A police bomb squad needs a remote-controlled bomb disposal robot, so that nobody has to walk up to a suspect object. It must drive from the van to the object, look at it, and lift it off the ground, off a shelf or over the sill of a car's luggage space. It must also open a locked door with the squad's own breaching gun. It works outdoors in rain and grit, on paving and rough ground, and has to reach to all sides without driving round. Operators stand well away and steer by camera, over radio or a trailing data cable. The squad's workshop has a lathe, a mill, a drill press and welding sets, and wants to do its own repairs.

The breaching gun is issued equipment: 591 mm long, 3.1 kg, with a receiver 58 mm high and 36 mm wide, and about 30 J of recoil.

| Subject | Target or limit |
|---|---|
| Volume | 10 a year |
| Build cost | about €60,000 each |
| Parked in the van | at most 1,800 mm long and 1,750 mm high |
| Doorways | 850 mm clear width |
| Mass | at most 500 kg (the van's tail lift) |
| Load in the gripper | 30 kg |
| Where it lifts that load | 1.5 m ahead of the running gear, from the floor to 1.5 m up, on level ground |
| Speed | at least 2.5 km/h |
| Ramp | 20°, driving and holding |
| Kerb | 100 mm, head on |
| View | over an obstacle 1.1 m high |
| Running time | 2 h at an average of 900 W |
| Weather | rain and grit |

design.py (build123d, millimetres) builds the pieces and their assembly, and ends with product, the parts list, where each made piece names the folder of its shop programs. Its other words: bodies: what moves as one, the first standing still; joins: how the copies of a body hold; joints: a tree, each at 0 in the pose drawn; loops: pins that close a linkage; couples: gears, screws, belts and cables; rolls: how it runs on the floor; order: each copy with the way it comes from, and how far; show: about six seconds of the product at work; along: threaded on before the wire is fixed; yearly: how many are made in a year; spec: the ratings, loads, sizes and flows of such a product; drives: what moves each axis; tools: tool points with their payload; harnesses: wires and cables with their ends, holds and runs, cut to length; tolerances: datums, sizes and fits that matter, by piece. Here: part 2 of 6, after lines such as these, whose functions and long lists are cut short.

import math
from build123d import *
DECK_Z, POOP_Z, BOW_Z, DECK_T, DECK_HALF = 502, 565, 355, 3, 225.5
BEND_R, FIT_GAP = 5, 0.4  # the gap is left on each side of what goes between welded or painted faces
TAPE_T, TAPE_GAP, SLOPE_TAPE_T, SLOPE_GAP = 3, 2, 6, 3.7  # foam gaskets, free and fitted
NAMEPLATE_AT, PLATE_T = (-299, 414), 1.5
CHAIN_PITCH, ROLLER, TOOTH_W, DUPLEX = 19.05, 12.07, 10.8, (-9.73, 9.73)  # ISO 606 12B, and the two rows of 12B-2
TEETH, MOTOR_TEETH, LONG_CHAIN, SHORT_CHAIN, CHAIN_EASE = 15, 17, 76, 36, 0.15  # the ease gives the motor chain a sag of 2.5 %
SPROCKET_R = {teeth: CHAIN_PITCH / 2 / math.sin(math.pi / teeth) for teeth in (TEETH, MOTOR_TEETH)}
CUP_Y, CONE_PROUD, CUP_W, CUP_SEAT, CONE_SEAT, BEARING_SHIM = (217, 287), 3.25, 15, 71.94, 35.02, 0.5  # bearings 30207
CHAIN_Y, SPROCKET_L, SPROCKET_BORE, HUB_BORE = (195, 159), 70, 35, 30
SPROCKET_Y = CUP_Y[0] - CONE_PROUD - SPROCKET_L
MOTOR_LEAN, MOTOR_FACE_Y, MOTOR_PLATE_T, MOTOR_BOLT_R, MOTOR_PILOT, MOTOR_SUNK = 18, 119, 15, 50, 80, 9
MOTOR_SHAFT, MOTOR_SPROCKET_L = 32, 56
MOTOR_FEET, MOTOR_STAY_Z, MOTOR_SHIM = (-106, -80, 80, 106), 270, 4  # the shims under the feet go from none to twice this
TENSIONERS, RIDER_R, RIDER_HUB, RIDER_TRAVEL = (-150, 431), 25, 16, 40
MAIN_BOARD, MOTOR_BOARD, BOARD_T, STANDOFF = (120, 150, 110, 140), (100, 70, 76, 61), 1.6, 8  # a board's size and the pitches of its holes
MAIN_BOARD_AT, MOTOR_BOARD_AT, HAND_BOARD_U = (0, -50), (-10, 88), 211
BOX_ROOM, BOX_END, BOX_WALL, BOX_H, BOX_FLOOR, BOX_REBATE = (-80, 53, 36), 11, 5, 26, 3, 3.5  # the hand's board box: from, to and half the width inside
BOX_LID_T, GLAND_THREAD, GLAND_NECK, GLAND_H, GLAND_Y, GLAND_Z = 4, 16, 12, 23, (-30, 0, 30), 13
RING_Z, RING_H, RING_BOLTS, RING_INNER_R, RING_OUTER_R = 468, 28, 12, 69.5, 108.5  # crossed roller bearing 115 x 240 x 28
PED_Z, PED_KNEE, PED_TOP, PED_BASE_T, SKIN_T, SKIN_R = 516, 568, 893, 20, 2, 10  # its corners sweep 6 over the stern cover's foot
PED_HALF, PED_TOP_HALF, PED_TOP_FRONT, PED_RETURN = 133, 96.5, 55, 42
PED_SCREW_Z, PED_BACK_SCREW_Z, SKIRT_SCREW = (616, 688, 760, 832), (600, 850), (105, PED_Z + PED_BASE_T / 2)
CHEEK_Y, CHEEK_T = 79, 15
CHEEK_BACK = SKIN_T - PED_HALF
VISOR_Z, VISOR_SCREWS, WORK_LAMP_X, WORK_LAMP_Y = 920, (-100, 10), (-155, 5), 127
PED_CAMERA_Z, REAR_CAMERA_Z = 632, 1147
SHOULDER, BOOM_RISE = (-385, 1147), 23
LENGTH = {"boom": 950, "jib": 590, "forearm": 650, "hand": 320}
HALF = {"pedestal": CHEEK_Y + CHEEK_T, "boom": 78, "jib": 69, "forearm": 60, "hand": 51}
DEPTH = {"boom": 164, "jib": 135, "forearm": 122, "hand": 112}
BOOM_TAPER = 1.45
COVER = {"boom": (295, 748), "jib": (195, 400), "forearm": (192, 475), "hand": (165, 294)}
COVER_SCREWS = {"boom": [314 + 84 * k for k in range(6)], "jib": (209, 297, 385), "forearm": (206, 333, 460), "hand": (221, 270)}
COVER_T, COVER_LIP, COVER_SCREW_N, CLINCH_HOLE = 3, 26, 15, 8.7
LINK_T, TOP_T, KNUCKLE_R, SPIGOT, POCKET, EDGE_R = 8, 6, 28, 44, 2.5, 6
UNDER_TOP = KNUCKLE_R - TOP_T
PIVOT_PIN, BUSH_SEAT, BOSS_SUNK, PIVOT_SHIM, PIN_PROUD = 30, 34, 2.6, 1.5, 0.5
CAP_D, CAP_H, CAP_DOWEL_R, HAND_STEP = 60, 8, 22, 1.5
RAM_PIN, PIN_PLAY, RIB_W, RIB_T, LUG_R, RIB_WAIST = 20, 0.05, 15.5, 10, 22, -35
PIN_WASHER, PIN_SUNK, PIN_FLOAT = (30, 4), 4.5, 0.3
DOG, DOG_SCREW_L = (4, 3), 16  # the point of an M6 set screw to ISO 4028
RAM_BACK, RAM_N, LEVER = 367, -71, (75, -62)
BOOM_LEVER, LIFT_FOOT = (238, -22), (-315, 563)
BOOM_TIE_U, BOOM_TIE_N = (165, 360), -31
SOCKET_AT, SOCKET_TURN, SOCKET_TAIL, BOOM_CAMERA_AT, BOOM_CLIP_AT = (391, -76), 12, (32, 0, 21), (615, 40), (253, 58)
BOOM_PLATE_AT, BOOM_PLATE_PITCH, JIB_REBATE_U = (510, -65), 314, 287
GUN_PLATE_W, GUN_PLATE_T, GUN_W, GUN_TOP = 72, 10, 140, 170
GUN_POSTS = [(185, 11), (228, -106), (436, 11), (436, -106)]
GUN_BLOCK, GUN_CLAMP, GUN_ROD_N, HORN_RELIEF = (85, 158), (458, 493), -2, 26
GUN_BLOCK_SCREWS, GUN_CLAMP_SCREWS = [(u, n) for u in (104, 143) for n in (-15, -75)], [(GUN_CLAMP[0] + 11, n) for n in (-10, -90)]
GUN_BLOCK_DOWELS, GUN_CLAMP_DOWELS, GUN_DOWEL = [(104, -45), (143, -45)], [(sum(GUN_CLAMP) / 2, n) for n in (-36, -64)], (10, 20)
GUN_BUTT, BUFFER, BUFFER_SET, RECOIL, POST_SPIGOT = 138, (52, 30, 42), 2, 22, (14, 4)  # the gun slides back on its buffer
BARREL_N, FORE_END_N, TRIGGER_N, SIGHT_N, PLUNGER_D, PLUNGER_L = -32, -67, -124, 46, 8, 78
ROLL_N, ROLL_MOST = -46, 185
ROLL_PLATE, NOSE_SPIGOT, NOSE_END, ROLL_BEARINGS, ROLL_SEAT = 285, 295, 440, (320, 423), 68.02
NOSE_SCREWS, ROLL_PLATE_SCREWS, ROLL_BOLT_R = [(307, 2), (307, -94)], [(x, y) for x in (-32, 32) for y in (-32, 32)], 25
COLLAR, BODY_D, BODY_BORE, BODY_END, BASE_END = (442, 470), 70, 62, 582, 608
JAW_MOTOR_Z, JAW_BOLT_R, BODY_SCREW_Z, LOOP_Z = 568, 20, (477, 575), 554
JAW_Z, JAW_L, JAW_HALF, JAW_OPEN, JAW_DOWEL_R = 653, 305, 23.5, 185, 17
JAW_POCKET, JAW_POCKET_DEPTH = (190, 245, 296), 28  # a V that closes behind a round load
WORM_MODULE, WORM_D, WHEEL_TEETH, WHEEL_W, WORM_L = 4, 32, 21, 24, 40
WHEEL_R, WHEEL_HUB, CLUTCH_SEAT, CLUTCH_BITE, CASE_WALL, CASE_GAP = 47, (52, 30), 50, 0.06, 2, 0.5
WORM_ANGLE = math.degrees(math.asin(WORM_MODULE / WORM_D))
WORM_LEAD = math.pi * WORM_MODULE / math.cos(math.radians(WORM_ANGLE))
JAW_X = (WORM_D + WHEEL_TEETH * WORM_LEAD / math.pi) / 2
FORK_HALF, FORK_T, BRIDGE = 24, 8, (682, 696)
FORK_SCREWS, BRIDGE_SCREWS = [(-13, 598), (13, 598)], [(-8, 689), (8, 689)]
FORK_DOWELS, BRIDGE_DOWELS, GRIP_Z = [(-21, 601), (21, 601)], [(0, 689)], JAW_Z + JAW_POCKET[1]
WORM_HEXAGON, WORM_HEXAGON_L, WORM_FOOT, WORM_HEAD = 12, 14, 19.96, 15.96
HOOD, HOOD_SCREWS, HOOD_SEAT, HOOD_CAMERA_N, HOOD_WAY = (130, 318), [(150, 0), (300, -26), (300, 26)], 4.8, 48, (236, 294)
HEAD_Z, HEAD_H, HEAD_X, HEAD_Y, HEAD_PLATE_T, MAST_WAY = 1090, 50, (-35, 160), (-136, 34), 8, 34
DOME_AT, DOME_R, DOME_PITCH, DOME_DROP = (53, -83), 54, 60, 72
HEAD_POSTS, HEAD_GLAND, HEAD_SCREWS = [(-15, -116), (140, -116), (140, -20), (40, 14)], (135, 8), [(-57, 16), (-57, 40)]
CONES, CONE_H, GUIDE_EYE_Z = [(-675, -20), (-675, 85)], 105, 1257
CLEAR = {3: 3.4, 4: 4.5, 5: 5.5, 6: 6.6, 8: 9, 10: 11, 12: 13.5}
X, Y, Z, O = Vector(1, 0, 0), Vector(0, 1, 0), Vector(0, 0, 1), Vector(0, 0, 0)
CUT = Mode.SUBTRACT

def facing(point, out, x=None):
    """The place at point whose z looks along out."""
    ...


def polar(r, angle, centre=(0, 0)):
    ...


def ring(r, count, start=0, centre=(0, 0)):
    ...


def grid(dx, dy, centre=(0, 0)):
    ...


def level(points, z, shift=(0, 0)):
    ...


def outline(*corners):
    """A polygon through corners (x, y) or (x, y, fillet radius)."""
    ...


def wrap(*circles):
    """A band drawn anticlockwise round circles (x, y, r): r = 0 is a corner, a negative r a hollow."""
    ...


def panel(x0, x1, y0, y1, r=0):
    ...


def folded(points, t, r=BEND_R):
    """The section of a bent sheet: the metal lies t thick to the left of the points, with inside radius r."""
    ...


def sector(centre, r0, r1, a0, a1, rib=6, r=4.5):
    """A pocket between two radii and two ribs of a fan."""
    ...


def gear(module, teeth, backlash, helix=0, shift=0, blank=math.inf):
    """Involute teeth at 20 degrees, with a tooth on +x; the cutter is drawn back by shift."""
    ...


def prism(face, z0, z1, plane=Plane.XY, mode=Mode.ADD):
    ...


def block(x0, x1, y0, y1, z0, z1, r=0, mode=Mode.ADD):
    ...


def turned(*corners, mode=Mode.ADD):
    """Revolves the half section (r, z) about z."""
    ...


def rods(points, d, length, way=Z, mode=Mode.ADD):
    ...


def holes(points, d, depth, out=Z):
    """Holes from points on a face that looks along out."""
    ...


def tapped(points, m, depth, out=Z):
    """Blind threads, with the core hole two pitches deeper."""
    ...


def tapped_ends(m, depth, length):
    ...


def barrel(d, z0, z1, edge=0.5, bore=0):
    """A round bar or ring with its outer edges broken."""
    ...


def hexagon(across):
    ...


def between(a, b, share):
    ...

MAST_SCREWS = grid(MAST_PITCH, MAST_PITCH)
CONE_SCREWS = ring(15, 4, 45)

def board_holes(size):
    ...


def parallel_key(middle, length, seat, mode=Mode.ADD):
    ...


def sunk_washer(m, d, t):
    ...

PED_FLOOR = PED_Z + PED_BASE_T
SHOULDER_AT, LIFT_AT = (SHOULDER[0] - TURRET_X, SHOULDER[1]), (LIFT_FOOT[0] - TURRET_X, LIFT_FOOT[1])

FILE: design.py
def pedestal_cheek(right):
    with BuildPart() as cheek:
        top, t = SHOULDER[1] + KNUCKLE_R, CHEEK_T
        prism(outline((CHEEK_BACK, PED_FLOOR), (110, PED_FLOOR), (44, PED_TOP, 50), (-12, top, 24), (CHEEK_BACK, top, 5)), 0, t)
        prism(outline((-92, 580, 20), (58, 580, 20), (10, 840, 20), (-92, 840, 20)), 0, t, mode=CUT)
        prism(outline((-118, 950, 8), (18, 950, 8), (-22, 1155, 8), (-56, 1155, 8), (-62, 1092, 40), (-118, 1088, 8)), t - POCKET, t, mode=CUT)
        holes([(*SHOULDER_AT, t)], PIVOT_PIN, t)
        holes([(SHOULDER_AT[0], SHOULDER_AT[1] - CAP_DOWEL_R, t)], 4, t)
        tapped([(CHEEK_BACK, z, t / 2) for z in PED_BACK_SCREW_Z], 6, 13, -X)
        if right:
            holes([(x, VISOR_Z - 17, t) for x in VISOR_SCREWS], 5, t)
            tapped([(CHEEK_BACK, REAR_CAMERA_Z + dz, t / 2) for dz in (-60, -36)], 5, 11, -X)
        else:
            mirror(about=Plane.XY, mode=Mode.REPLACE)
    return cheek.part


def make_right_pedestal_cheek():
    return pedestal_cheek(True)


def make_left_pedestal_cheek():
    return pedestal_cheek(False)


def make_pedestal_lug():
    with BuildPart() as lug:  # bridges the bore and carries the shoulder cylinder's foot
        prism(wrap((-100, PED_FLOOR, 0), (80, PED_FLOOR, 0), (80, PED_FLOOR + 14, 0), (*LIFT_AT, LUG_R), (-100, PED_FLOOR + 14, 0)), 0, RIB_T)
        holes([(*LIFT_AT, RIB_T)], RAM_PIN, RIB_T)
    return lug.part


def taper(z):
    """The half width and the front of the pedestal's skin at a height."""
    share = (z - PED_KNEE) / (PED_TOP - PED_KNEE)
    return between(PED_HALF, PED_TOP_HALF, share), between(PED_HALF, PED_TOP_FRONT, share)


SIDE_LEAN, FRONT_LEAN = (math.degrees(math.atan2(PED_HALF - top, PED_TOP - PED_KNEE)) for top in (PED_TOP_HALF, PED_TOP_FRONT))
FLANK = {s: Pos(0, s * PED_HALF, PED_KNEE) * Rot(90 + s * SIDE_LEAN, 0, 0) for s in (-1, 1)}  # on the skin: x forward, y up the slope, z toward -y
BREAST = Pos(PED_HALF, 0, PED_KNEE) * Rot(0, -FRONT_LEAN, 0) * Plane.YZ.location  # on the front: x across, y up the slope, z outward
CAMERA_HOUSING_SCREWS = [(0, 34), (0, 112)]


def on_flank(z, back):
    """A place on the flank, so far behind the front edge."""
    return taper(z)[1] - back, (z - PED_KNEE) / math.cos(math.radians(SIDE_LEAN))


FLANK_SCREWS = [on_flank(z, PED_RETURN - 14) for z in PED_SCREW_Z]
PLUG_AT, TYPE_PLATE_AT, RIVET_PITCH, RIVET_D = (-25, 84), (-22, 164), (70, 26), 2.5


def pedestal_side(right):
    with BuildPart() as side:
        prism(folded([(-PED_TOP_HALF, PED_TOP), (-PED_HALF, PED_KNEE), (-PED_HALF, PED_Z)], SKIN_T), CHEEK_BACK, PED_HALF - PED_RETURN - 0.5, Plane.YZ)
        seam = [(taper(z)[1] - PED_RETURN - 0.5, z) for z in (PED_KNEE, PED_TOP + 5)]
        prism(outline(*seam, (PED_HALF, PED_TOP + 5), (PED_HALF, PED_KNEE)), 0, 2 * PED_HALF, Plane.XZ, CUT)
        holes([(FLANK[-1] * Pos(*PLUG_AT)).position], 20, SKIN_T, Plane(FLANK[-1]).z_dir)  # inspection hole
        if right:
            holes([(FLANK[-1] * Pos(*p)).position for p in grid(*RIVET_PITCH, TYPE_PLATE_AT)], RIVET_D, SKIN_T, Plane(FLANK[-1]).z_dir)
        else:
            mirror(about=Plane.XZ, mode=Mode.REPLACE)
    return side.part


def make_right_pedestal_side():
    return pedestal_side(True)


def make_left_pedestal_side():
    return pedestal_side(False)


PED_BACK_SCREWS = [(s * (CHEEK_Y + CHEEK_T / 2), z) for s in (-1, 1) for z in PED_BACK_SCREW_Z]


def make_pedestal_back():
    with BuildPart() as back:
        half = [(PED_HALF - 1, PED_Z), (PED_HALF - 1, PED_KNEE), (PED_TOP_HALF - 1, PED_TOP)]
        prism(outline(*half, *[(-y, z) for y, z in half[::-1]]), 0, SKIN_T)
        holes(level(PED_BACK_SCREWS, SKIN_T), 7.5, SKIN_T)
    return back.part


LAP_T = 5


def make_lap_strip():
    with BuildPart() as strip:
        prism(outline(on_flank(590, PED_RETURN + 14), on_flank(590, 14), on_flank(842, 14), on_flank(842, PED_RETURN + 14)), 0, LAP_T)
        holes(level(FLANK_SCREWS, LAP_T), 5, LAP_T)
    return strip.part


def make_pedestal_front():
    with BuildPart() as room:  # what the sheet is bent round
        dy, dx = (SKIN_T / math.cos(math.radians(lean)) for lean in (SIDE_LEAN, FRONT_LEAN))
        (w0, f0), (w1, f1), z0, z1 = taper(PED_KNEE - 20), taper(PED_TOP + 20), PED_KNEE - 20, PED_TOP + 20
        prism(outline((-20, z0), (f0 - dx, z0), (f1 - dx, z1), (-20, z1)), -2 * PED_HALF, 2 * PED_HALF, Plane.XZ)
        prism(outline((dy - w0, z0), (w0 - dy, z0), (w1 - dy, z1), (dy - w1, z1)), -30, 2 * PED_HALF, Plane.YZ, Mode.INTERSECT)
        fillet([e for e in room.edges() if e.center().X > 0 and z0 + 1 < e.center().Z < z1 - 1], SKIN_R - SKIN_T)
        seam = [(taper(z)[1] - PED_RETURN, z) for z in (PED_KNEE, PED_TOP)]
        prism(outline(*seam, (2 * PED_HALF, PED_TOP), (2 * PED_HALF, PED_KNEE)), -2 * PED_HALF, 2 * PED_HALF, Plane.XZ, Mode.INTERSECT)
    with BuildPart() as front:
        add([Solid.thicken(face, SKIN_T) for face in room.faces() if 0 < face.normal_at().Z < 0.5], clean=False)
        prism(wrap((0, 272, 37), (0, 400, 37)), -5, 1, Plane(BREAST), CUT)  # the shoulder cylinder swings through it
        out = Plane(BREAST).z_dir
        holes([(BREAST * Pos(*p, 1)).position for p in CAMERA_HOUSING_SCREWS], CLEAR[5], 2 * SKIN_T, out)
        holes([(BREAST * Pos(0, PED_CAMERA_Z - PED_KNEE + 2, 1)).position], 20, 2 * SKIN_T, out)
        for s in (-1, 1):
            holes([(FLANK[s] * Pos(*p, -s)).position for p in FLANK_SCREWS], 6.5, 2 * SKIN_T, Plane(FLANK[s]).z_dir * -s)
    return front.part


def make_pedestal_skirt():
    with BuildPart() as skirt:
        back = PED_HALF - PED_RETURN
        prism(folded([(back, -PED_HALF), (PED_HALF, -PED_HALF), (PED_HALF, PED_HALF), (back, PED_HALF)], SKIN_T, SKIN_R - SKIN_T), PED_Z, PED_KNEE)
        for s in (-1, 1):
            holes([(SKIRT_SCREW[0], s * PED_HALF, SKIRT_SCREW[1])], 7.5, SKIN_T, Y * s)
    return skirt.part


PED_CAMERA_X = 186


def make_camera_housing():
    with BuildPart() as housing:
        prism(outline((taper(588)[1], 588), (PED_CAMERA_X, 599), (PED_CAMERA_X, 665), (taper(690)[1], 690)), -46, 46, Plane.XZ)
        prism(outline((100, -46), (PED_CAMERA_X, -32), (PED_CAMERA_X, 32), (100, 46)), 580, 700, mode=Mode.INTERSECT)
        holes([(PED_CAMERA_X, 0, PED_CAMERA_Z)], 36.1, 45, X)
        holes([(PED_CAMERA_X, 0, PED_CAMERA_Z)], 16, 80, X)
        tapped([(BREAST * Pos(*p)).position for p in CAMERA_HOUSING_SCREWS], 5, 12, -Plane(BREAST).z_dir)
    return housing.part


WORK_LAMP_SCREWS = (-120, -30)


def make_lamp_visor():
    with BuildPart() as visor:
        y = CHEEK_Y + CHEEK_T
        prism(folded([(-y, PED_TOP + 1), (-y, VISOR_Z), (-WORK_LAMP_Y - 28, VISOR_Z)], SKIN_T, 3), WORK_LAMP_X[0], 36, Plane.YZ)
        holes([(x, -y - SKIN_T, VISOR_Z - 17) for x in VISOR_SCREWS], CLEAR[5], SKIN_T, -Y)
        holes([(x, -WORK_LAMP_Y, VISOR_Z) for x in WORK_LAMP_SCREWS], CLEAR[5], SKIN_T)
    return visor.part


def make_type_plate():
    with BuildPart() as plate:
        block(-40, 40, -18, 18, 0, PLATE_T, 2)
        holes(level(grid(*RIVET_PITCH), PLATE_T), RIVET_D + 0.4, PLATE_T)
    return plate.part


# ---------------------------------------------------------------- arm links (x = u, y = n, z = w)
def belly(link):
    """The place of a link's underside."""
    return Pos(0, -DEPTH[link]) * Rot(0, 0, BOOM_TAPER if link == "boom" else 0)


def on_belly(link, u, n=0):
    return tuple((belly(link) * Pos(u, n)).position)[:2]


def ram_pins(link):
    """The rod end that moves a link, and the foot of the cylinder that lies in it."""
    return [BOOM_LEVER if link == "boom" else LEVER] + [(LENGTH[link] - RAM_BACK, RAM_N)] * (link != "hand")


def link_side(link, right):
    """A side plate, with its outer face on z = 0."""
    length = LENGTH[link]
    with BuildPart() as side:
        heel = (*on_belly(link, 36 if link == "boom" else 80, 15), 15)
        if link == "hand":
            tip = [(length, -DEPTH[link], 0), (length, KNUCKLE_R, 0)]
        else:
            tip = [(*on_belly(link, length + KNUCKLE_R - 36, 35), 35), (length, 0, KNUCKLE_R)]
        prism(wrap((0, 0, KNUCKLE_R), heel, *tip), -LINK_T, 0)
        if link in ("forearm", "hand"):
            edge = panel(KNUCKLE_R - EDGE_R, KNUCKLE_R + 1, -EDGE_R, 1) - panel(0, KNUCKLE_R, -20, 0, EDGE_R)
            prism(edge.face(), -KNUCKLE_R, length + KNUCKLE_R, Plane.YZ, CUT)
        if link == "hand":
            low = -DEPTH[link]
            edge = panel(low - 1, low + EDGE_R, -EDGE_R, 1) - panel(low, 0, -20, 0, EDGE_R)
            prism(edge.face(), 0, length, Plane.YZ, CUT)
        holes([O], SPIGOT + 0.3, LINK_T)
        holes(level(ram_pins(link), 0), RAM_PIN, LINK_T)
        holes(level(ram_pins(link), 0), PIN_WASHER[0] + 1, PIN_SUNK)
        holes([(*on_belly(link, u, COVER_SCREW_N), 0) for u in COVER_SCREWS[link]], 7, LINK_T)
        if link == "hand":
            prism(outline((110, 40), (110, 9, 8), (285, 9, 6), (299, -34, 20), (length + 10, -64), (length + 10, 40)), -HAND_STEP, 0, mode=CUT)
            holes(level(NOSE_SCREWS, 0), CLEAR[8], LINK_T)
        else:  # the outer pivot, with a fan of shallow pockets round it
            holes([X * length], PIVOT_PIN, LINK_T)
            holes([(length, -CAP_DOWEL_R, 0)], 4, LINK_T)
            fans = [(36, 55, 160 + 40 * k, 200 + 40 * k) for k in range(3)] + [(63, 88, 168 + 28 * k, 196 + 28 * k) for k in range(4)]
            for fan in fans:
                prism(sector((length, 0), *fan), -POCKET, 0, mode=CUT)
        if link == "boom":
            prism(outline((640, 17, 4.5), (length - 97, -32, 6), (length - 100, 14, 6)), -POCKET, 0, mode=CUT)
            prism(sector((length, 0), 97, 124, 224, 277), -POCKET, 0, mode=CUT)
            holes(level(grid(BOOM_PLATE_PITCH, 0, BOOM_PLATE_AT), 0), 3, LINK_T)
        if link == "jib":
            block(JIB_REBATE_U, length - 32, KNUCKLE_R - 5, KNUCKLE_R + 10, -POCKET, 0, 4.5, CUT)
        if right and link == "jib":
            holes([(*SOCKET_AT, 0)], 12, LINK_T)
        if right and link == "forearm":
            holes(level(GUN_POSTS, 0), POST_SPIGOT[0] + 0.5, LINK_T)
        if not right:
            mirror(about=Plane.XY, mode=Mode.REPLACE)
    return side.part


def make_right_boom_side():
    return link_side("boom", True)


def make_left_boom_side():
    return link_side("boom", False)


def make_right_jib_side():
    return link_side("jib", True)


def make_left_jib_side():
    return link_side("jib", False)


def make_right_forearm_side():
    return link_side("forearm", True)


def make_left_forearm_side():
    return link_side("forearm", False)


def make_right_hand_side():
    return link_side("hand", True)


def make_left_hand_side():
    return link_side("hand", False)


BACK = Plane(origin=Y * UNDER_TOP, x_dir=X, z_dir=Y)  # a link's top plate: x = u, y = -w
BOX_ENDS = (BOX_ROOM[0] - BOX_END, BOX_ROOM[1] + BOX_END)
BOX_SCREWS = [(x, y) for x in (BOX_ENDS[0] + 4, BOX_ENDS[1] - 4) for y in (-15, 15)]
BOOM_CAMERA_SCREWS = grid(0, 36, (BOOM_CAMERA_AT[0], -BOOM_CAMERA_AT[1]))


def link_top(link):
    with BuildPart() as top:
        half, start = HALF[link] - LINK_T, math.sqrt(KNUCKLE_R ** 2 - UNDER_TOP ** 2)
        block(start, LENGTH[link] - (0 if link == "hand" else 32), -half, half, 0, TOP_T)
        if link == "boom":
            holes(level(BOOM_CAMERA_SCREWS, TOP_T), 4, TOP_T)
            holes([(BOOM_CLIP_AT[0], -BOOM_CLIP_AT[1], TOP_T)], 5, TOP_T)
            holes([(BOOM_CAMERA_AT[0], -BOOM_CAMERA_AT[1], TOP_T)], 15, TOP_T)  # cable way
        if link == "hand":
            holes(level(HOOD_SCREWS, TOP_T) + level(BOX_SCREWS, TOP_T, (HAND_BOARD_U, 0)), 4, TOP_T)
            block(*HOOD_WAY, -9, 9, 0, TOP_T, 6, CUT)  # the camera's cable passes over the board box
    return top.part


def make_boom_top():
    return link_top("boom")


def make_jib_top():
    return link_top("jib")


def make_forearm_top():
    return link_top("forearm")


def make_hand_top():
    return link_top("hand")


def link_boss(link):
    with BuildPart() as boss:
        inner, end, r = HALF[link] - LINK_T, HALF[link] - BOSS_SUNK, SPIGOT / 2
        half = [(BUSH_SEAT / 2, end - 0.8), (BUSH_SEAT / 2 + 0.8, end), (r - 0.5, end), (r, end - 0.5), (r, inner), (KNUCKLE_R, inner)]
        turned(*half, *[(x, -z) for x, z in half[::-1]])
    return boss.part


def make_boom_boss():
    return link_boss("boom")


def make_jib_boss():
    return link_boss("jib")


def make_forearm_boss():
    return link_boss("forearm")


def make_hand_boss():
    return link_boss("hand")


def link_rib(link):
    """One of the two webs that hold the cylinders' eyes between them."""
    with BuildPart() as rib:
        pins = ram_pins(link)
        (u0, n0), (u1, n1) = pins[0], pins[-1]
        band = [(0, -20, 0), (u0, n0, LUG_R)]
        if link == "boom":
            band += [(u1 - 110, RIB_WAIST - 40, -40), (u1, n1, LUG_R)]
        elif link != "hand":
            band += [(u0 + 52, RIB_WAIST - 24, -24), (u1 - 60, RIB_WAIST - 24, -24), (u1, n1, LUG_R)]
        prism(wrap(*band, (u1 + LUG_R, UNDER_TOP, 0), (0, UNDER_TOP, 0)), 0, RIB_T)
        holes([Z * RIB_T], 2 * KNUCKLE_R + 0.2, RIB_T)
        holes(level(pins, RIB_T), RAM_PIN, RIB_T)
        if link == "boom":
            for u in BOOM_TIE_U:  # for the hoses' ties
                block(u - 7, u + 7, BOOM_TIE_N + 5, BOOM_TIE_N + 15, 0, RIB_T, 3, CUT)
        holes([(u, n - LUG_R, RIB_T / 2) for u, n in pins], 6, LUG_R, -Y)  # set screws
    return rib.part


def make_boom_rib():
    return link_rib("boom")


def make_jib_rib():
    return link_rib("jib")


def make_forearm_rib():
    return link_rib("forearm")


def make_hand_rib():
    return link_rib("hand")


LOOP_W = -22  # where the gripper's cable runs along the hand's underside


def link_cover(link):
    with BuildPart() as cover:
        half, (start, end) = HALF[link] - LINK_T - FIT_GAP, COVER[link]
        prism(folded([(COVER_LIP, half), (0, half), (0, -half), (COVER_LIP, -half)], COVER_T, 4), start, end, Plane.YZ)
        for s in (-1, 1):
            holes([(u, COVER_SCREW_N, s * half) for u in COVER_SCREWS[link]], CLINCH_HOLE, COVER_T, Z * s)
        if link == "boom":
            prism(wrap((start - 50, 0, 44), (352, 0, 44)), -COVER_T, 0, Plane.XZ, CUT)
        if link == "hand":
            prism(wrap((end - 40, LOOP_W, 5.5), (end + 10, LOOP_W, 5.5)), -COVER_T, 0, Plane.XZ, CUT)  # lets the gripper's cable out
    return cover.part


def make_boom_cover():
    return link_cover("boom")


def make_jib_cover():
    return link_cover("jib")


def make_forearm_cover():
    return link_cover("forearm")


def make_hand_cover():
    return link_cover("hand")


def round_board(margin):
    """The board box's room, grown by a margin."""
    x0, x1, half = BOX_ROOM
    return panel(x0 - margin, x1 + margin, -half - margin, half + margin, 5.2 + margin)


def box_outline():
    half = BOX_ROOM[2] + BOX_WALL
    return panel(*BOX_ENDS, -half, half, 1)


def make_board_box():
    with BuildPart() as box:  # keeps rain and grit from the hand's motor board; no hole but the glands' goes into it
        (x0, x1, half), feet = BOX_ROOM, board_holes(MOTOR_BOARD)
        prism(box_outline(), 0, BOX_H)
        prism(round_board(0), STANDOFF, BOX_H, mode=CUT)
        prism(round_board(BOX_REBATE), BOX_H - TAPE_GAP, BOX_H, mode=CUT)
        pads = [(x + dx, edge, 4.2) for x, y in feet if y > 0 for dx, edge in ((-4.5, half), (-4.5, y - 4), (4.5, y - 4), (4.5, half))]
        side = [(x0, half, 5.2), *pads, (x1, half, 5.2)]
        prism(outline(*[(x, -y, r) for x, y, r in side], *side[::-1]), BOX_FLOOR, STANDOFF, mode=CUT)
        tapped(level(feet, STANDOFF), 3, 5.5)
        holes(level(BOX_SCREWS, BOX_H), CLEAR[4], BOX_H)
        holes([(BOX_ENDS[0], y, GLAND_Z) for y in GLAND_Y], GLAND_THREAD, BOX_END + 5.2, -X)
    return box.part


def make_board_box_lid():
    with BuildPart() as lid:
        prism(box_outline(), 0, BOX_LID_T)
        holes(level(BOX_SCREWS, BOX_LID_T), CLEAR[4], BOX_LID_T)
    return lid.part


def make_jib_ridge():
    with BuildPart() as ridge:
        prism(wrap((56, 0, 32), (LENGTH["jib"] - 32, -32, 0), (LENGTH["jib"] - 32, 32, 0)), 0, LINK_T)
    return ridge.part


def make_boom_nameplate():
    with BuildPart() as plate:
        with BuildSketch():
            SlotOverall(376, 66)
        extrude(amount=PLATE_T)
        holes(level(grid(BOOM_PLATE_PITCH, 0), PLATE_T), CLEAR[3], PLATE_T)
    return plate.part


def pivot_pin(outer):
    with BuildPart() as pin:  # longer than its fork, so that the caps are clamped to it and don't draw the fork in
        length = 2 * (HALF[outer] + PIN_PROUD)
        barrel(PIVOT_PIN - PIN_PLAY, 0, length, 1)
        tapped_ends(10, 20, length)
    return pin.part


def make_shoulder_pin():
    return pivot_pin("pedestal")


def make_elbow_pin():
    return pivot_pin("boom")


def make_wrist_pin():
    return pivot_pin("jib")


def make_hand_pin():
    return pivot_pin("forearm")


def pin_end(link):
    """The pin is a little longer than its seat, so that the washers are clamped to it."""
    return HALF[link] - PIN_SUNK + PIN_FLOAT


def cylinder_pin(link):
    with BuildPart() as pin:  # a washer at each end keeps it in, and two dog points keep it from turning
        barrel(RAM_PIN - PIN_PLAY, -pin_end(link), pin_end(link), 0.8)
        for s in (-1, 1):
            tapped([Z * s * pin_end(link)], 6, 14, Z * s)
            holes([(0, -RAM_PIN / 2, s * (RIB_W + RIB_T / 2))], DOG[0] + 0.3, DOG[1] + 0.5, -Y)
    return pin.part


def make_pin_washer():
    return sunk_washer(6, *PIN_WASHER)


def make_boom_cylinder_pin():
    return cylinder_pin("boom")


def make_jib_cylinder_pin():
    return cylinder_pin("jib")


def make_forearm_cylinder_pin():
    return cylinder_pin("forearm")


def make_hand_cylinder_pin():
    return cylinder_pin("hand")


def make_foot_pin():
    with BuildPart() as pin:
        barrel(RAM_PIN - PIN_PLAY, 0, 2 * (RIB_W + RIB_T), 1)
        tapped_ends(8, 17, 2 * (RIB_W + RIB_T))
    return pin.part


def make_pivot_cap():
    with BuildPart() as cap:
        turned((5.5, 0), (CAP_D / 2, 0), (CAP_D / 2, 3.5), (16, CAP_H), (11.2, CAP_H), (5.5, CAP_H - 5.7))
        holes([X * CAP_DOWEL_R], 4.5, 4, -Z)  # a dowel keeps cap and pin from turning in the fork
    return cap.part


# ---------------------------------------------------------------- gun mount, in the forearm's frame
GUN_BED = GUN_PLATE_W + GUN_PLATE_T
RECEIVER = (-88, -30, 18)  # from, to and half the width
SIGHT_SCREWS = (GUN_W - 19, GUN_W + 19)
BUFFER_SEAT = GUN_BUTT - BUFFER[2] + BUFFER_SET
GUN_PLATE_SPARE, GUN_CLAMP_SPARE = (72, -6, GUN_BED - GUN_PLATE_T / 2), (GUN_CLAMP[0] + 12, 2, GUN_TOP)  # screws blank the threads for cable clips


def make_gun_plate():
    with BuildPart() as plate:
        prism(outline((72, -120, 8), (243, -120, 12), (270, -78, 20), (396, -78, 20), (423, -120, 12), (508, -120, 20), (508, 22, 8), (72, 22, 4)), 0, GUN_PLATE_T)
        for k in range(5):  # triangular windows leave a zigzag web
            u, (base, apex) = 230 + 41 * k, (-58, 4)[::(-1) ** k]
            prism(outline((u - 32, base, 5), (u + 32, base, 5), (u, apex, 5)), 0, GUN_PLATE_T, mode=CUT)
        holes(level(GUN_POSTS + GUN_BLOCK_SCREWS + GUN_CLAMP_SCREWS, GUN_PLATE_T), CLEAR[8], GUN_PLATE_T)
        with Locations(*[facing(p, -Z) for p in level(GUN_BLOCK_SCREWS + GUN_CLAMP_SCREWS, 0)]):
            CounterSinkHole(CLEAR[8] / 2, 9, GUN_PLATE_T, 90)
        holes(level(GUN_BLOCK_DOWELS + GUN_CLAMP_DOWELS, GUN_PLATE_T), GUN_DOWEL[0], GUN_PLATE_T)
        holes(level(GUN_POSTS, 0), POST_SPIGOT[0], POST_SPIGOT[1] + 0.5, -Z)
        tapped([Vector(GUN_PLATE_SPARE) - Z * GUN_PLATE_W], 5, 10, -X)
    return plate.part


def make_gun_post():
    with BuildPart() as post:  # welded into the forearm with the gun plate screwed on as its jig; the spigot takes the recoil
        (d, high), bed = POST_SPIGOT, GUN_PLATE_W - HALF["forearm"]
        r, foot = d / 2 - 0.03, 0.5 - LINK_T
        turned((0, foot), (r - 0.5, foot), (r, foot + 0.5), (r, 0), (11, 0), (11, bed), (r, bed), (r, bed + high - 0.5), (r - 0.5, bed + high), (0, bed + high))
        holes([Z * (bed + high)], 8, bed + high - foot)
    return post.part


def make_gun_block():
    with BuildPart() as butt:
        (a, b), (low, high, half) = GUN_BLOCK, RECEIVER
        prism(outline((a, -152, 3), (a + 30, -152, 3), (a + 30, -96, 11), (b, -96, 3), (b, 10, 3), (a + 22, 10), (a, -12)), GUN_BED, GUN_TOP)
        block(a - 1, b + 1, -22, 11, GUN_TOP - 18, GUN_TOP, mode=CUT)
        block(a - 1, b, -153, -96, GUN_BED, GUN_BED + HORN_RELIEF, mode=CUT)  # passes over the jib's socket when the wrist folds
        prism(panel(low - 0.2, high + 0.2, GUN_W - half - 0.2, GUN_W + half + 0.2, 8.2), BUFFER_SEAT, b, Plane.YZ, CUT)
        block(GUN_BUTT - 2, b, -97, low, GUN_W - 7.5, GUN_W + 7.5, mode=CUT)  # the trigger guard recoils into it
        holes([(b, GUN_ROD_N, GUN_W)], 10.2, 12, X)
        tapped(level(GUN_BLOCK_SCREWS, GUN_BED), 8, 18, -Z)
        holes(level(GUN_BLOCK_DOWELS, GUN_BED), GUN_DOWEL[0], 13, -Z)
        holes([(a + 30, TRIGGER_N, w) for w in SIGHT_SCREWS], CLEAR[4], 30, X)
        holes([(a + 30, TRIGGER_N, GUN_W)], PLUNGER_D + 1, 30, X)
        prism(wrap((a + 14, -78, 5), (a + 14, -58, 5)), GUN_TOP - 8, GUN_TOP, mode=CUT)
    return butt.part


def make_recoil_buffer():
    with BuildPart() as buffer:  # drawn free; fitted, it presses the gun forward against the clamp
        high, wide, long = BUFFER
        block(-high / 2, high / 2, -wide / 2, wide / 2, 0, long, 5)
    return buffer.part


def make_gun_clamp():
    with BuildPart() as clamp:
        a, b = GUN_CLAMP
        prism(outline((-104, GUN_BED), (72, GUN_BED, 26), (72, GUN_TOP, 26), (-104, GUN_TOP, 22)), a, b, Plane.YZ)
        block(a, b - 10, 10, 72, GUN_BED, GUN_TOP, mode=CUT)  # leaves an ear for the sight camera
        prism(wrap((FORE_END_N, GUN_W, 24.2), (BARREL_N, GUN_W, 10.7)), a, b, Plane.YZ, CUT)
        holes([(a, GUN_ROD_N, GUN_W)], 10.2, 12, -X)
        tapped(level(GUN_CLAMP_SCREWS, GUN_BED), 8, 18, -Z)
        holes(level(GUN_CLAMP_DOWELS, GUN_BED), GUN_DOWEL[0], 13, -Z)
        tapped([GUN_CLAMP_SPARE], 5, 10)
        holes([(b, SIGHT_N, w) for w in SIGHT_SCREWS], CLEAR[4], 10, X)
        holes([(b, SIGHT_N, GUN_W)], 25, 10, X)  # the camera's window
    return clamp.part


def make_gun_rod():
    with BuildPart() as rod:
        Cylinder(5, GUN_CLAMP[0] - GUN_BLOCK[1] + 23.6)
    return rod.part


# ---------------------------------------------------------------- roll unit and gripper (z along the roll axis, x = w, y = -n)
GRIP = Plane(origin=Y * ROLL_N, x_dir=Z, z_dir=X).location
NOSE_CLIP, NOSE_PLUG = (LOOP_W, 48, 425), (45, 402)  # screws blank the threads for a tool holder
NOSE_SLOPE = math.degrees(math.atan2(ROLL_N + DEPTH["hand"] - 48, 405 - LENGTH["hand"] - 25))
NOSE_SPARES = [facing((25, 48, 425), Y), Pos(25, 48, 405) * Rot(NOSE_SLOPE, 0, 0) * facing(Z * -17, Y)]


def make_roll_housing():
    with BuildPart() as housing:
        top, bottom, half, start = ROLL_N - KNUCKLE_R, ROLL_N + DEPTH["hand"], HALF["hand"], LENGTH["hand"]
        prism(outline((top, start), (bottom, start), (bottom, start + 25, 20), (48, 405, 20), (48, NOSE_END, 6), (-48, NOSE_END, 6), (-48, 415, 20), (top, start + 20, 20)),
              -half, half, Plane.YZ)
        prism(outline((-half, start - 1), (half, start - 1), (half, start + 30, 40), (42, NOSE_END + 1), (-42, NOSE_END + 1), (-half, start + 30, 40)), -100, 100, Plane.XZ, Mode.INTERSECT)
        flat = half - LINK_T - FIT_GAP / 2
        block(-flat, flat, top + TOP_T + 0.3, bottom, NOSE_SPIGOT, start, 8)
        holes([Z * NOSE_END], 60, NOSE_END - NOSE_SPIGOT)  # seats of 68 for two bearings 6008
        holes([Z * NOSE_END], ROLL_SEAT, NOSE_END - ROLL_BEARINGS[1])
        holes([Z * NOSE_SPIGOT], ROLL_SEAT, ROLL_BEARINGS[0] + 15 + ROLL_FLOAT - NOSE_SPIGOT, -Z)
        tapped(level(ROLL_PLATE_SCREWS, NOSE_SPIGOT), 6, 13, -Z)
        for s in (-1, 1):
            tapped([(s * flat, ROLL_N - n, u) for u, n in NOSE_SCREWS], 8, 15, X * s)
            holes([(s * half, 0, NOSE_PLUG[1])], 11, half - NOSE_PLUG[0], X * s)
            tapped([(s * NOSE_PLUG[0], 0, NOSE_PLUG[1])], 5, 10, X * s)
        tapped([Vector(NOSE_CLIP) + X * 12], 5, 12, Y)
        for spare in NOSE_SPARES:
            tapped([spare.position], 5, 10, Plane(spare).z_dir)
    return housing.part


def make_roll_motor_plate():
    with BuildPart() as plate:
        t = NOSE_SPIGOT - ROLL_PLATE
        block(-40, 40, -40, 40, 0, t, 8)
        holes([Z * t], 36.3, t)
        holes(level(ROLL_PLATE_SCREWS, t), CLEAR[6], t)
        holes(level(ring(ROLL_BOLT_R, 4), t), CLEAR[6], t)
    return plate.part


ROLL_SHAFT_START, ROLL_THREAD_END = 303, ROLL_BEARINGS[0] + 1
ROLL_SLIDE, ROLL_JOURNAL, ROLL_FLOAT = 39.98, 40.01, 0.1  # only the front bearing's inner ring is tight


def make_roll_shaft():
    with BuildPart() as shaft:
        start, (a, b), seat, spigot = ROLL_SHAFT_START, COLLAR, ROLL_BEARINGS[1] + 15, BODY_BORE / 2 - 0.02
        turned((7, start), (19, start), (20, start + 1), (20, ROLL_THREAD_END), (ROLL_SLIDE / 2, ROLL_THREAD_END), (ROLL_SLIDE / 2, seat - 15),
               (ROLL_JOURNAL / 2, seat - 15), (ROLL_JOURNAL / 2, seat),
               (24, seat), (24, a), (BODY_D / 2 - 1, a), (BODY_D / 2, a + 1), (BODY_D / 2, b), (spigot, b),
               (spigot, b + 13), (spigot - 1, b + 14), (24.75, b + 14), (24.75, a + 6), (12.5, a + 6), (12.5, start + 40), (7, start + 36.7))
        block(0, 9.3, -2.5, 2.5, start, start + 40, mode=CUT)
        for way in (X, Y, -X, -Y):
            holes([way * spigot + Z * BODY_SCREW_Z[0]], 5, 8, way)
    return shaft.part


def make_roll_spacer():
    with BuildPart() as spacer:  # takes the nut's pull from one inner ring to the other
        barrel(47, ROLL_BEARINGS[0] + 15, ROLL_BEARINGS[1], bore=40.3)
    return spacer.part


def make_gripper_body():
    with BuildPart() as body:
        barrel(BODY_D, COLLAR[1], BODY_END, bore=BODY_BORE)
        for x, y in ring(1, 4, 45):
            holes([(x * BODY_D / 2, y * BODY_D / 2, z) for z in BODY_SCREW_Z], CLEAR[5], 6, Vector(x, y))
        holes([(0, BODY_D / 2, LOOP_Z)], 14, 6, Y)
    return body.part

def make_gripper_base():
    with BuildPart() as base:
        spigot = BODY_BORE / 2 - 0.02
        turned((14.05, JAW_MOTOR_Z), (spigot - 1, JAW_MOTOR_Z), (spigot, JAW_MOTOR_Z + 1), (spigot, BODY_END), (BODY_D / 2, BODY_END), (BODY_D / 2, BASE_END),
               (11.5, BASE_END), (11.5, JAW_MOTOR_Z + 4), (14.05, JAW_MOTOR_Z + 4))
        holes(level(ring(JAW_BOLT_R, 4), BASE_END), CLEAR[4], BASE_END - JAW_MOTOR_Z)
        for s in (-1, 1):
            block(-40, 40, s * FORK_HALF, s * 40, BODY_END + 5, BASE_END, mode=CUT)
            tapped([(x, s * FORK_HALF, z) for x, z in FORK_SCREWS], 6, 14, Y * s)
            holes([(x, s * FORK_HALF, z) for x, z in FORK_DOWELS], 4, 11, Y * s)
        for x, y in ring(1, 4, 45):
            tapped([(x * spigot, y * spigot, BODY_SCREW_Z[1])], 5, 8, Vector(x, y))
    return base.part


def make_gripper_cheek():
    with BuildPart() as cheek:
        half = [(20, BODY_END + 12, 6), (52, BASE_END + 2, -18), (JAW_X, JAW_Z, 17), (10, BRIDGE[1] - 7, 7)]
        prism(wrap(*half, *[(-x, z, r) for x, z, r in half[::-1]]), 0, FORK_T)
        holes(level(grid(2 * JAW_X, 0, (0, JAW_Z)), FORK_T), 12, FORK_T)
        holes(level(FORK_SCREWS, FORK_T), CLEAR[6], FORK_T)
        holes(level(FORK_DOWELS + BRIDGE_DOWELS, FORK_T), 4, FORK_T)  # keep the worm's two bushes in line
        holes(level(BRIDGE_SCREWS, FORK_T), CLEAR[5], FORK_T)
    return cheek.part


def make_gripper_bridge():
    with BuildPart() as bridge:  # takes the worm's thrust
        block(-15, 15, -FORK_HALF, FORK_HALF, *BRIDGE)
        holes([Z * BRIDGE[1]], 18, BRIDGE[1] - BRIDGE[0])
        for s in (-1, 1):
            tapped([(x, s * FORK_HALF, z) for x, z in BRIDGE_SCREWS], 5, 10, Y * s)
            holes([(x, s * FORK_HALF, z) for x, z in BRIDGE_DOWELS], 4, 11, Y * s)
    return bridge.part


WORM_BACKLASH, WORM_ROOT = 0.45, WORM_D / 2 - 1.25 * WORM_MODULE
WORM_TIP = WORM_LEAD / 2 - 2.5 * WORM_MODULE * math.tan(math.radians(20))  # the groove's width at its root
WORM_START, WORM_NECK = BODY_END - 6, WORM_ROOT - 0.2


def make_worm():
    with BuildPart() as worm:  # one start, right hand
        a, b, crest = JAW_Z - WORM_L / 2, JAW_Z + WORM_L / 2, WORM_D / 2 + WORM_MODULE
        neck, foot, head, collar = WORM_START + WORM_HEXAGON_L, WORM_FOOT / 2, WORM_HEAD / 2, BASE_END + 1.6
        turned((0, neck), (foot - 0.5, neck), (foot, neck + 0.5), (foot, collar), (13, collar), (13, a - 15), (WORM_NECK, a - 15), (WORM_NECK, a), (crest, a), (crest, b),
               (WORM_NECK, b), (WORM_NECK, BRIDGE[0] - 1.1), (head, BRIDGE[0] - 1.1), (head, BRIDGE[1] - 2.5), (head - 0.5, BRIDGE[1] - 2), (0, BRIDGE[1] - 2))
        prism(hexagon(WORM_HEXAGON - 0.06), WORM_START, neck)  # goes into the motor's hollow shaft
        flare = (crest + 0.5 - WORM_ROOT) * math.tan(math.radians(20))
        groove = Plane.XZ * outline((WORM_ROOT, -WORM_TIP / 2), (crest + 0.5, -WORM_TIP / 2 - flare), (crest + 0.5, WORM_TIP / 2 + flare), (WORM_ROOT, WORM_TIP / 2))
        turn = sweep(groove, Edge.make_helix(WORM_LEAD, WORM_LEAD, WORM_D / 2), is_frenet=True, mode=Mode.PRIVATE)
        for k in range(-2, 2):
            add(Pos(0, 0, JAW_Z + k * WORM_LEAD) * turn, mode=CUT)
    return worm.part


JAW_DOWELS = grid(2 * JAW_DOWEL_R, 0)


def make_worm_wheel():
    with BuildPart() as wheel:  # throated; its odd number of teeth lets one wheel serve both sides of the worm
        crest, sections = WORM_D / 2 + WORM_MODULE, []
        for z in (WHEEL_W * k / 4 for k in range(-2, 3)):
            twist = math.degrees(z * math.tan(math.radians(WORM_ANGLE)) / (JAW_X - WORM_D / 2))
            throat = z * z / crest / 2
            sections.append(Pos(0, 0, z) * Rot(0, 0, twist) * gear(WORM_MODULE, WHEEL_TEETH, WORM_BACKLASH, WORM_ANGLE, throat, WHEEL_R))
        loft(sections)
        holes([Z * WHEEL_W / 2], WHEEL_HUB[0], WHEEL_W)
    return wheel.part


def make_clutch_ring():
    with BuildPart() as band:  # its waves press on hub and rim; it is drawn as a plain band with a little of their interference
        barrel(WHEEL_HUB[0] + CLUTCH_BITE, 0, WHEEL_W, bore=CLUTCH_SEAT - CLUTCH_BITE)
    return band.part


def make_clutch_hub():
    with BuildPart() as hub:  # pinned to the jaw; the wheel drives it through a tolerance ring, which slips before the teeth are overloaded
        (r, end), seat = (size / 2 for size in WHEEL_HUB), CLUTCH_SEAT / 2
        turned((0, -end), (r, -end), (r, -WHEEL_W / 2), (seat, -WHEEL_W / 2), (seat, end - 1), (seat - 0.5, end), (0, end))
        holes([Z * end], 16, 2 * end)
        holes(level(JAW_DOWELS, end), 8, 2 * end)
    return hub.part


def make_worm_case():
    with BuildPart() as case:  # one of two halves that keep grease in the mesh and grit out, from the middle of the worm
        wheels, low, high, deep = level(grid(2 * JAW_X, 0), 0), BASE_END + 4.3 - JAW_Z, BRIDGE[0] - 0.3 - JAW_Z, WHEEL_W / 2 + CASE_GAP
        rods(wheels, 2 * (WHEEL_R + 1 + CASE_WALL), deep + CASE_WALL)
        block(-FORK_HALF, FORK_HALF, low, high, 0, FORK_HALF)
        holes(wheels, 2 * (WHEEL_R + 1), deep, -Z)
        holes(wheels, WHEEL_HUB[0] + 2 * CASE_GAP, FORK_HALF, -Z)
        holes([Y * (high - 3)], WORM_D + 2 * WORM_MODULE + 2, high - low - 6, Y)
        holes([O], 26 + 2 * CASE_GAP, -low, Y)
        holes([O], 24 + 2 * CASE_GAP, high, -Y)
    return case.part


def make_jaw():
    with BuildPart() as jaw:  # along x from its pivot, gripping face toward -y
        face, (heel, bottom, hook), slot = -JAW_X, JAW_POCKET, WHEEL_HUB[1] / 2 + 0.1
        prism(wrap((0, 0, 28), (56, -52, -24), (118, face, 0), (JAW_L, face, 0), (JAW_L, face + 9, 0), (bottom, -46, 30), (135, 38, -60), (55, 38, -33)), -JAW_HALF, JAW_HALF)
        prism(outline((heel, face), (bottom, face + JAW_POCKET_DEPTH, 12), (hook, face)), -JAW_HALF, JAW_HALF, mode=CUT)
        prism(panel(-50, 58.5, -slot, slot, 8.5), -70, 70, Plane.XZ, CUT)
        for x in range(130, heel, 10):
            block(x, x + 4, face - 1, face + 1.5, -JAW_HALF, JAW_HALF, mode=CUT)  # serrations
        holes([Z * JAW_HALF], 16.4, 2 * JAW_HALF)
        holes(level(JAW_DOWELS, JAW_HALF), 8, 2 * JAW_HALF)  # H12 for spring pins, which take up the error in their pitch
    return jaw.part


def make_jaw_pin():
    with BuildPart() as pin:
        end = FORK_HALF + FORK_T - 0.5
        half = [(0, end), (5.5, end), (5.99, end - 0.5), (5.99, FORK_HALF), (7.97, FORK_HALF)]
        turned(*half, *[(r, -z) for r, z in half[::-1]])
        for s in (-1, 1):
            tapped([Z * s * end], 8, 18, Z * s)
    return pin.part


def make_camera_hood():
    with BuildPart() as hood:  # on the hand's back, in the frame of its top plate
        (a, b), lens = HOOD, HOOD_CAMERA_N - KNUCKLE_R
        prism(outline((a, 0), (b, 0), (b, 38, 5), (250, 38, 40), (a, 16, 8)), -35, 35, Plane.XZ)
        block(175, 262, -22, 22, 0, 20, 6, CUT)
        block(228, 262, -22, 22, 0, 30, 6, CUT)
        block(*HOOD_WAY, -9, 9, 0, 5, 6, CUT)
        holes([(b, 0, lens)], 22.4, 54, X)
        holes([(b, 0, lens)], 14, 60, X)
        holes(level(HOOD_SCREWS, 60), CLEAR[4], 60)
        holes(level(HOOD_SCREWS, 60), 9, 60 - HOOD_SEAT)
    return hood.part


# ---------------------------------------------------------------- mast head (from the mast's axis) and stern fittings
DOME_SCREWS = grid(DOME_PITCH, 0, DOME_AT)


def make_mast_head():
    with BuildPart() as head:
        (x0, x1), (y0, y1), corner = HEAD_X, HEAD_Y, SKIN_T + 3
        prism(folded([(x0, HEAD_H), (x0, 0), (x1, 0), (x1, HEAD_H)], SKIN_T, 2), corner - y1, -y0 - corner, Plane.XZ)
        prism(folded([(y0, HEAD_H), (y0, 0), (y1, 0), (y1, HEAD_H)], SKIN_T, 2), x0 + corner, x1 - corner, Plane.YZ)
        for x in (x0, x1 - SKIN_T):  # above the bends' reliefs the walls close the corners
            block(x, x + SKIN_T, y0, y1, corner + 1, HEAD_H)
        for y in (y0, y1 - SKIN_T):
            block(x0 + SKIN_T + 0.8, x1 - SKIN_T - 0.8, y, y + SKIN_T, corner + 1, HEAD_H)
        holes(level(MAST_SCREWS + HEAD_POSTS, SKIN_T), CLEAR[6], SKIN_T)
        holes(level(DOME_SCREWS, SKIN_T), CLEAR[5], SKIN_T)
        holes(level([DOME_AT, HEAD_GLAND], SKIN_T), 24, SKIN_T)
        holes([(x1, y, z) for y, z in HEAD_SCREWS], CLEAR[5], SKIN_T, X)
    return head.part


def make_head_plate():
    with BuildPart() as plate:  # stiffens the tray's floor between the mast and the dome
        (x0, x1), (y0, y1) = ((low + 7, high - 7) for low, high in (HEAD_X, HEAD_Y))
        x, y = (v - 18 for v in HEAD_GLAND)
        prism(outline((x0, y0, 4), (x1, y0, 4), (x1, y, 4), (x, y, 8), (x, y1, 4), (x0, y1, 4)), 0, HEAD_PLATE_T)
        holes(level(MAST_SCREWS + HEAD_POSTS, HEAD_PLATE_T), CLEAR[6], HEAD_PLATE_T)
        holes(level(DOME_SCREWS, HEAD_PLATE_T), CLEAR[5], HEAD_PLATE_T)
        holes(level([DOME_AT], HEAD_PLATE_T), 42, HEAD_PLATE_T)
    return plate.part


def make_mast_lid():
    with BuildPart() as lid:
        block(HEAD_X[0] - 4, HEAD_X[1] + 4, HEAD_Y[0] - 4, HEAD_Y[1] + 4, 0, DECK_T, 3)
        holes(level(HEAD_POSTS, DECK_T), CLEAR[6], DECK_T)
    return lid.part


def make_stern_cone():
    with BuildPart() as cone:
        turned((4.1, 0), (23, 0), (23, 12), (10, CONE_H), (6, CONE_H), (6, CONE_H - 18), (5.125, CONE_H - 18), (5.125, CONE_H - 24), (4.1, CONE_H - 24.6))
        tapped(level(CONE_SCREWS, 0), 6, 14, -Z)
    return cone.part


def make_guide_cone():
    with BuildPart() as cone:  # holds the tether rod by its plain shank
        turned((6.05, 0), (23, 0), (23, 12), (10, CONE_H), (6.05, CONE_H))
        tapped(level(CONE_SCREWS, 0), 6, 14, -Z)
    return cone.part


GUIDE_EYE_R, GUIDE_THREAD = 27, 10
GUIDE_ROD_L = GUIDE_EYE_Z - GUIDE_EYE_R - POOP_Z - DECK_T + GUIDE_THREAD


def make_tether_rod():
    with BuildPart() as rod:  # lifts the tether over the wheels; the tether's cable grip is shackled to a stern eye
        rods([O], 12, GUIDE_ROD_L)
        tapped([O], 6, 14, -Z)
    return rod.part


def make_tether_eye():
    with BuildPart() as eye:
        half = [(12, 4), (17, 9), (GUIDE_EYE_R - 2, 9), (GUIDE_EYE_R, 7)]
        turned(*half, *[(r, -z) for r, z in half[::-1]])
        holes([Y * -GUIDE_EYE_R], 12, 18, -Y)
    return eye.part


# ---------------------------------------------------------------- standard parts
HEADS = {"Cap": {3: (5.5, 3, 2.5), 4: (7, 4, 3), 5: (8.5, 5, 4), 6: (10, 6, 5), 8: (13, 8, 6), 10: (16, 10, 8), 12: (18, 12, 10)},
         "Button": {3: (5.7, 1.65, 2), 4: (7.6, 2.2, 2.5), 5: (9.5, 2.75, 3), 6: (10.5, 3.3, 4), 8: (14, 4.4, 5)}}  # across, high, key
STANDARDS = {"Cap": "ISO4762", "Button": "ISO7380", "Countersunk": "ISO10642", "Hexagon": "ISO4017"}


def make_screw(kind, m, length):
    with BuildPart() as screw:
        shank = [(0, -length), (m / 2 - 0.5, -length), (m / 2, 0.5 - length)]
        d, high, key = HEADS[kind][m] if kind in HEADS else (2.24 * m, 0, 0.6 * m)
        head = {"Cap": [(m / 2, 0), (d / 2, 0), (d / 2, 0.9 * high), (0.45 * d, high)],
                "Button": [(m / 2, 0), (d / 2, 0), (d / 2, 0.15 * high), (0.4 * d, 0.65 * high), (0.25 * d, high)],
                "Countersunk": [(m / 2, (m - d) / 2), (d / 2, 0)]}[kind]
        turned(*shank, *head, (0, high))
        prism(hexagon(key), high - 0.45 * m, high, mode=CUT)
    return screw.part


def make_dog_screw():
    with BuildPart() as screw:
        (d, long), end = DOG, -DOG_SCREW_L
        turned((0, end), (d / 2, end), (d / 2, end + long), (2.4, end + long), (3, end + long + 0.6), (3, 0), (0, 0))
        prism(hexagon(3), -3.5, 0, mode=CUT)
    return screw.part


def make_hexagon_screw(m, across, length):
    with BuildPart() as screw:
        barrel(m, -length, 1)
        prism(hexagon(across), 0, 0.64 * m)
    return screw.part


def make_washer(bore, d, t):
    with BuildPart() as washer:
        turned((bore / 2, 0), (d / 2, 0), (d / 2, t), (bore / 2, t))
    return washer.part


def make_lock_nut(m, across, high):
    with BuildPart() as nut:
        prism(hexagon(across), 0, 0.75 * high)
        turned((0, 0.75 * high), (0.47 * across, 0.75 * high), (0.4 * across, high), (0, high))
        holes([Z * high], m, high)
    return nut.part


def make_eye_bolt():
    with BuildPart() as eye:
        barrel(12, -20.5, 1)
        barrel(30, 0, 10)
        with Locations(facing(Z * 26, X)):
            Torus(21, 6)
    return eye.part


def make_drive_rivet():
    with BuildPart() as rivet:
        turned((0, -5), (1, -5), (1.28, -4), (1.28, 0), (2.2, 0), (1.5, 1.1), (0, 1.5))
    return rivet.part


def make_clinch_nut():
    with BuildPart() as nut:
        turned((3, -2.2), (4.39, -2.2), (4.39, 0), (5.55, 0), (5.55, 3.5), (5, 4.1), (3, 4.1))
    return nut.part


def make_standoff(m, across, length, stud=0):
    with BuildPart() as post:
        prism(hexagon(across), 0, length)
        holes([Z * length], m, length - 1 if stud else length)
        if stud:
            rods([O], m, stud, -Z)
    return post.part


def make_key(length, seat):
    with BuildPart() as key:
        parallel_key(0, length, seat)
    return key.part


def make_motor_shim():
    with BuildPart() as shim:  # its leaves slide in and out past the loosened screw
        block(-12.5, 12.5, -12.5, 12.5, 0, MOTOR_SHIM, 2)
        prism(wrap((0, 0, CLEAR[8] / 2), (0, 20, CLEAR[8] / 2)), 0, MOTOR_SHIM, mode=CUT)
    return shim.part


def make_dowel(d, length, bore=0):
    with BuildPart() as dowel:
        barrel(d, 0, length, d / 10, bore)
    return dowel.part


def make_bush(bore, seat, length, flange):
    with BuildPart() as bush:
        wall = (seat - bore) / 2
        turned((bore / 2, wall), (flange / 2, wall), (flange / 2, 0), (seat / 2, 0), (seat / 2, wall - length + 1), (seat / 2 - 0.4, wall - length), (bore / 2, wall - length))
    return bush.part


def make_axle_bearing_cup():
    with BuildPart() as cup:
        turned((29.5, 0), (35, 0), (36, 1), (36, CUP_W), (33.2, CUP_W))
    return cup.part


def make_axle_bearing_cone():
    with BuildPart() as cone:
        back = CUP_W + CONE_PROUD
        turned((17.5, 1.25), (29.78, 1.25), (33.17, CUP_W), (26, CUP_W + 1), (26, back), (18.5, back), (17.5, back - 1))
    return cone.part


def make_axle_seal():
    with BuildPart() as seal:
        turned((22.2, 0), (25, 0), (25, 6), (33.5, 6), (33.5, 0), (36, 0), (36, 8), (24, 8), (22.2, 2))
    return seal.part


def race(inner, bore, outside, width, track):
    """One ring of a rolling bearing; the rolling row is drawn as a ridge on the inner one."""
    middle, half = (bore + outside) / 4, width / 2
    if inner:
        turned((bore / 2, 0), (middle - 0.3, 0), (middle - 0.3, half - track), (middle + track - 0.05, half), (middle - 0.3, half + track), (middle - 0.3, width), (bore / 2, width))
    else:
        turned((middle + 0.3, 0), (outside / 2, 0), (outside / 2, width), (middle + 0.3, width), (middle + 0.3, half + track - 0.5), (middle + track, half), (middle + 0.3, half - track + 0.5))


def make_slewing_outer_ring():
    with BuildPart() as outer:
        race(False, 115, 240, RING_H, 8)
        holes(level(ring(RING_OUTER_R, RING_BOLTS), RING_H), CLEAR[8], RING_H)
        holes(level(ring(RING_OUTER_R, RING_BOLTS), RING_H), 14, 8.6)
    return outer.part


def make_slewing_inner_ring():
    with BuildPart() as inner:
        race(True, 115, 240, RING_H, 8)
        holes(level(ring(RING_INNER_R, RING_BOLTS), RING_H), CLEAR[8], RING_H)
    return inner.part


def make_roll_bearing_outer():
    with BuildPart() as outer:
        race(False, 40, 68, 15, 3.5)
    return outer.part


def make_roll_bearing_inner():
    with BuildPart() as inner:
        race(True, 40, 68, 15, 3.5)
    return inner.part


def make_roll_nut():
    with BuildPart() as nut:
        turned((20, 0), (29, 0), (29, 6), (25, 9), (20, 9))
        with PolarLocations(29, 4):
            Box(5, 6, 20, mode=CUT)
    return nut.part


def sprocket(rows, length, bore):
    """A row is its place from the middle plane, its teeth and the angle of a gap; the keyway lies on +x."""
    with BuildPart() as wheel:
        for y, teeth, start in rows:
            r, step, z = SPROCKET_R[teeth], 360 / teeth, y - SPROCKET_Y
            gaps = [c for k in range(teeth) for c in ((*polar(r, start + step * k), -0.505 * ROLLER), (*polar(r + 2.7, start + step * (k + 0.5)), 1.5))]
            prism(wrap(*gaps), z - TOOTH_W / 2, z + TOOTH_W / 2)
        rods([O], 60, length)
        holes([O], bore, length, -Z)
        block(0, bore / 2 + 3.3, -5, 5, 0, length, mode=CUT)
    return wheel.part


def make_axle_sprocket():
    """Both rows are one piece, so that the key carries only its own wheel's torque."""
    return sprocket([(y, TEETH, 0) for y in CHAIN_Y], SPROCKET_L, SPROCKET_BORE)


def make_rear_sprocket():
    return sprocket([(CHAIN_Y[0], TEETH, 0)] + [(CHAIN_Y[1] + dy, MOTOR_TEETH, 90 - MOTOR_LEAN) for dy in DUPLEX], SPROCKET_L, SPROCKET_BORE)


def make_motor_sprocket():
    return sprocket([(CHAIN_Y[1] + dy, MOTOR_TEETH, 0) for dy in DUPLEX], MOTOR_SPROCKET_L, MOTOR_SHAFT)


def make_chain(links, teeth, span, rows=(0,)):
    """Round sprockets at the origin and along +x, with a roller on top of the first."""
    r, straight = SPROCKET_R[teeth], (links - teeth) / 2
    top = [(span * k / straight, r) if k < straight else polar(r, 90 - 360 * (k - straight) / teeth, (span, 0)) for k in range(links // 2)]
    with BuildPart() as chain:
        outer, inner = (wrap((0, 0, r + side), (span, 0, r + side)) for side in (8, -8))
        faces = [rows[0] - 10, *[z + side for z in rows for side in (-5.9, 5.9)], rows[-1] + 10]
        for z0, z1 in zip(faces[::2], faces[1::2]):
            prism((outer - inner).face(), z0, z1)
        rods(level(top + [(span - x, -y) for x, y in top], faces[1]), ROLLER, faces[-2] - faces[1])
    return chain.part


def make_chain_rider():
    with BuildPart() as rider:
        barrel(2 * RIDER_R, -12, 12, 1)
        rods([Z * 12], 26, RIDER_HUB - 12)
        holes([Z * RIDER_HUB], 10, RIDER_HUB + 12)
    return rider.part
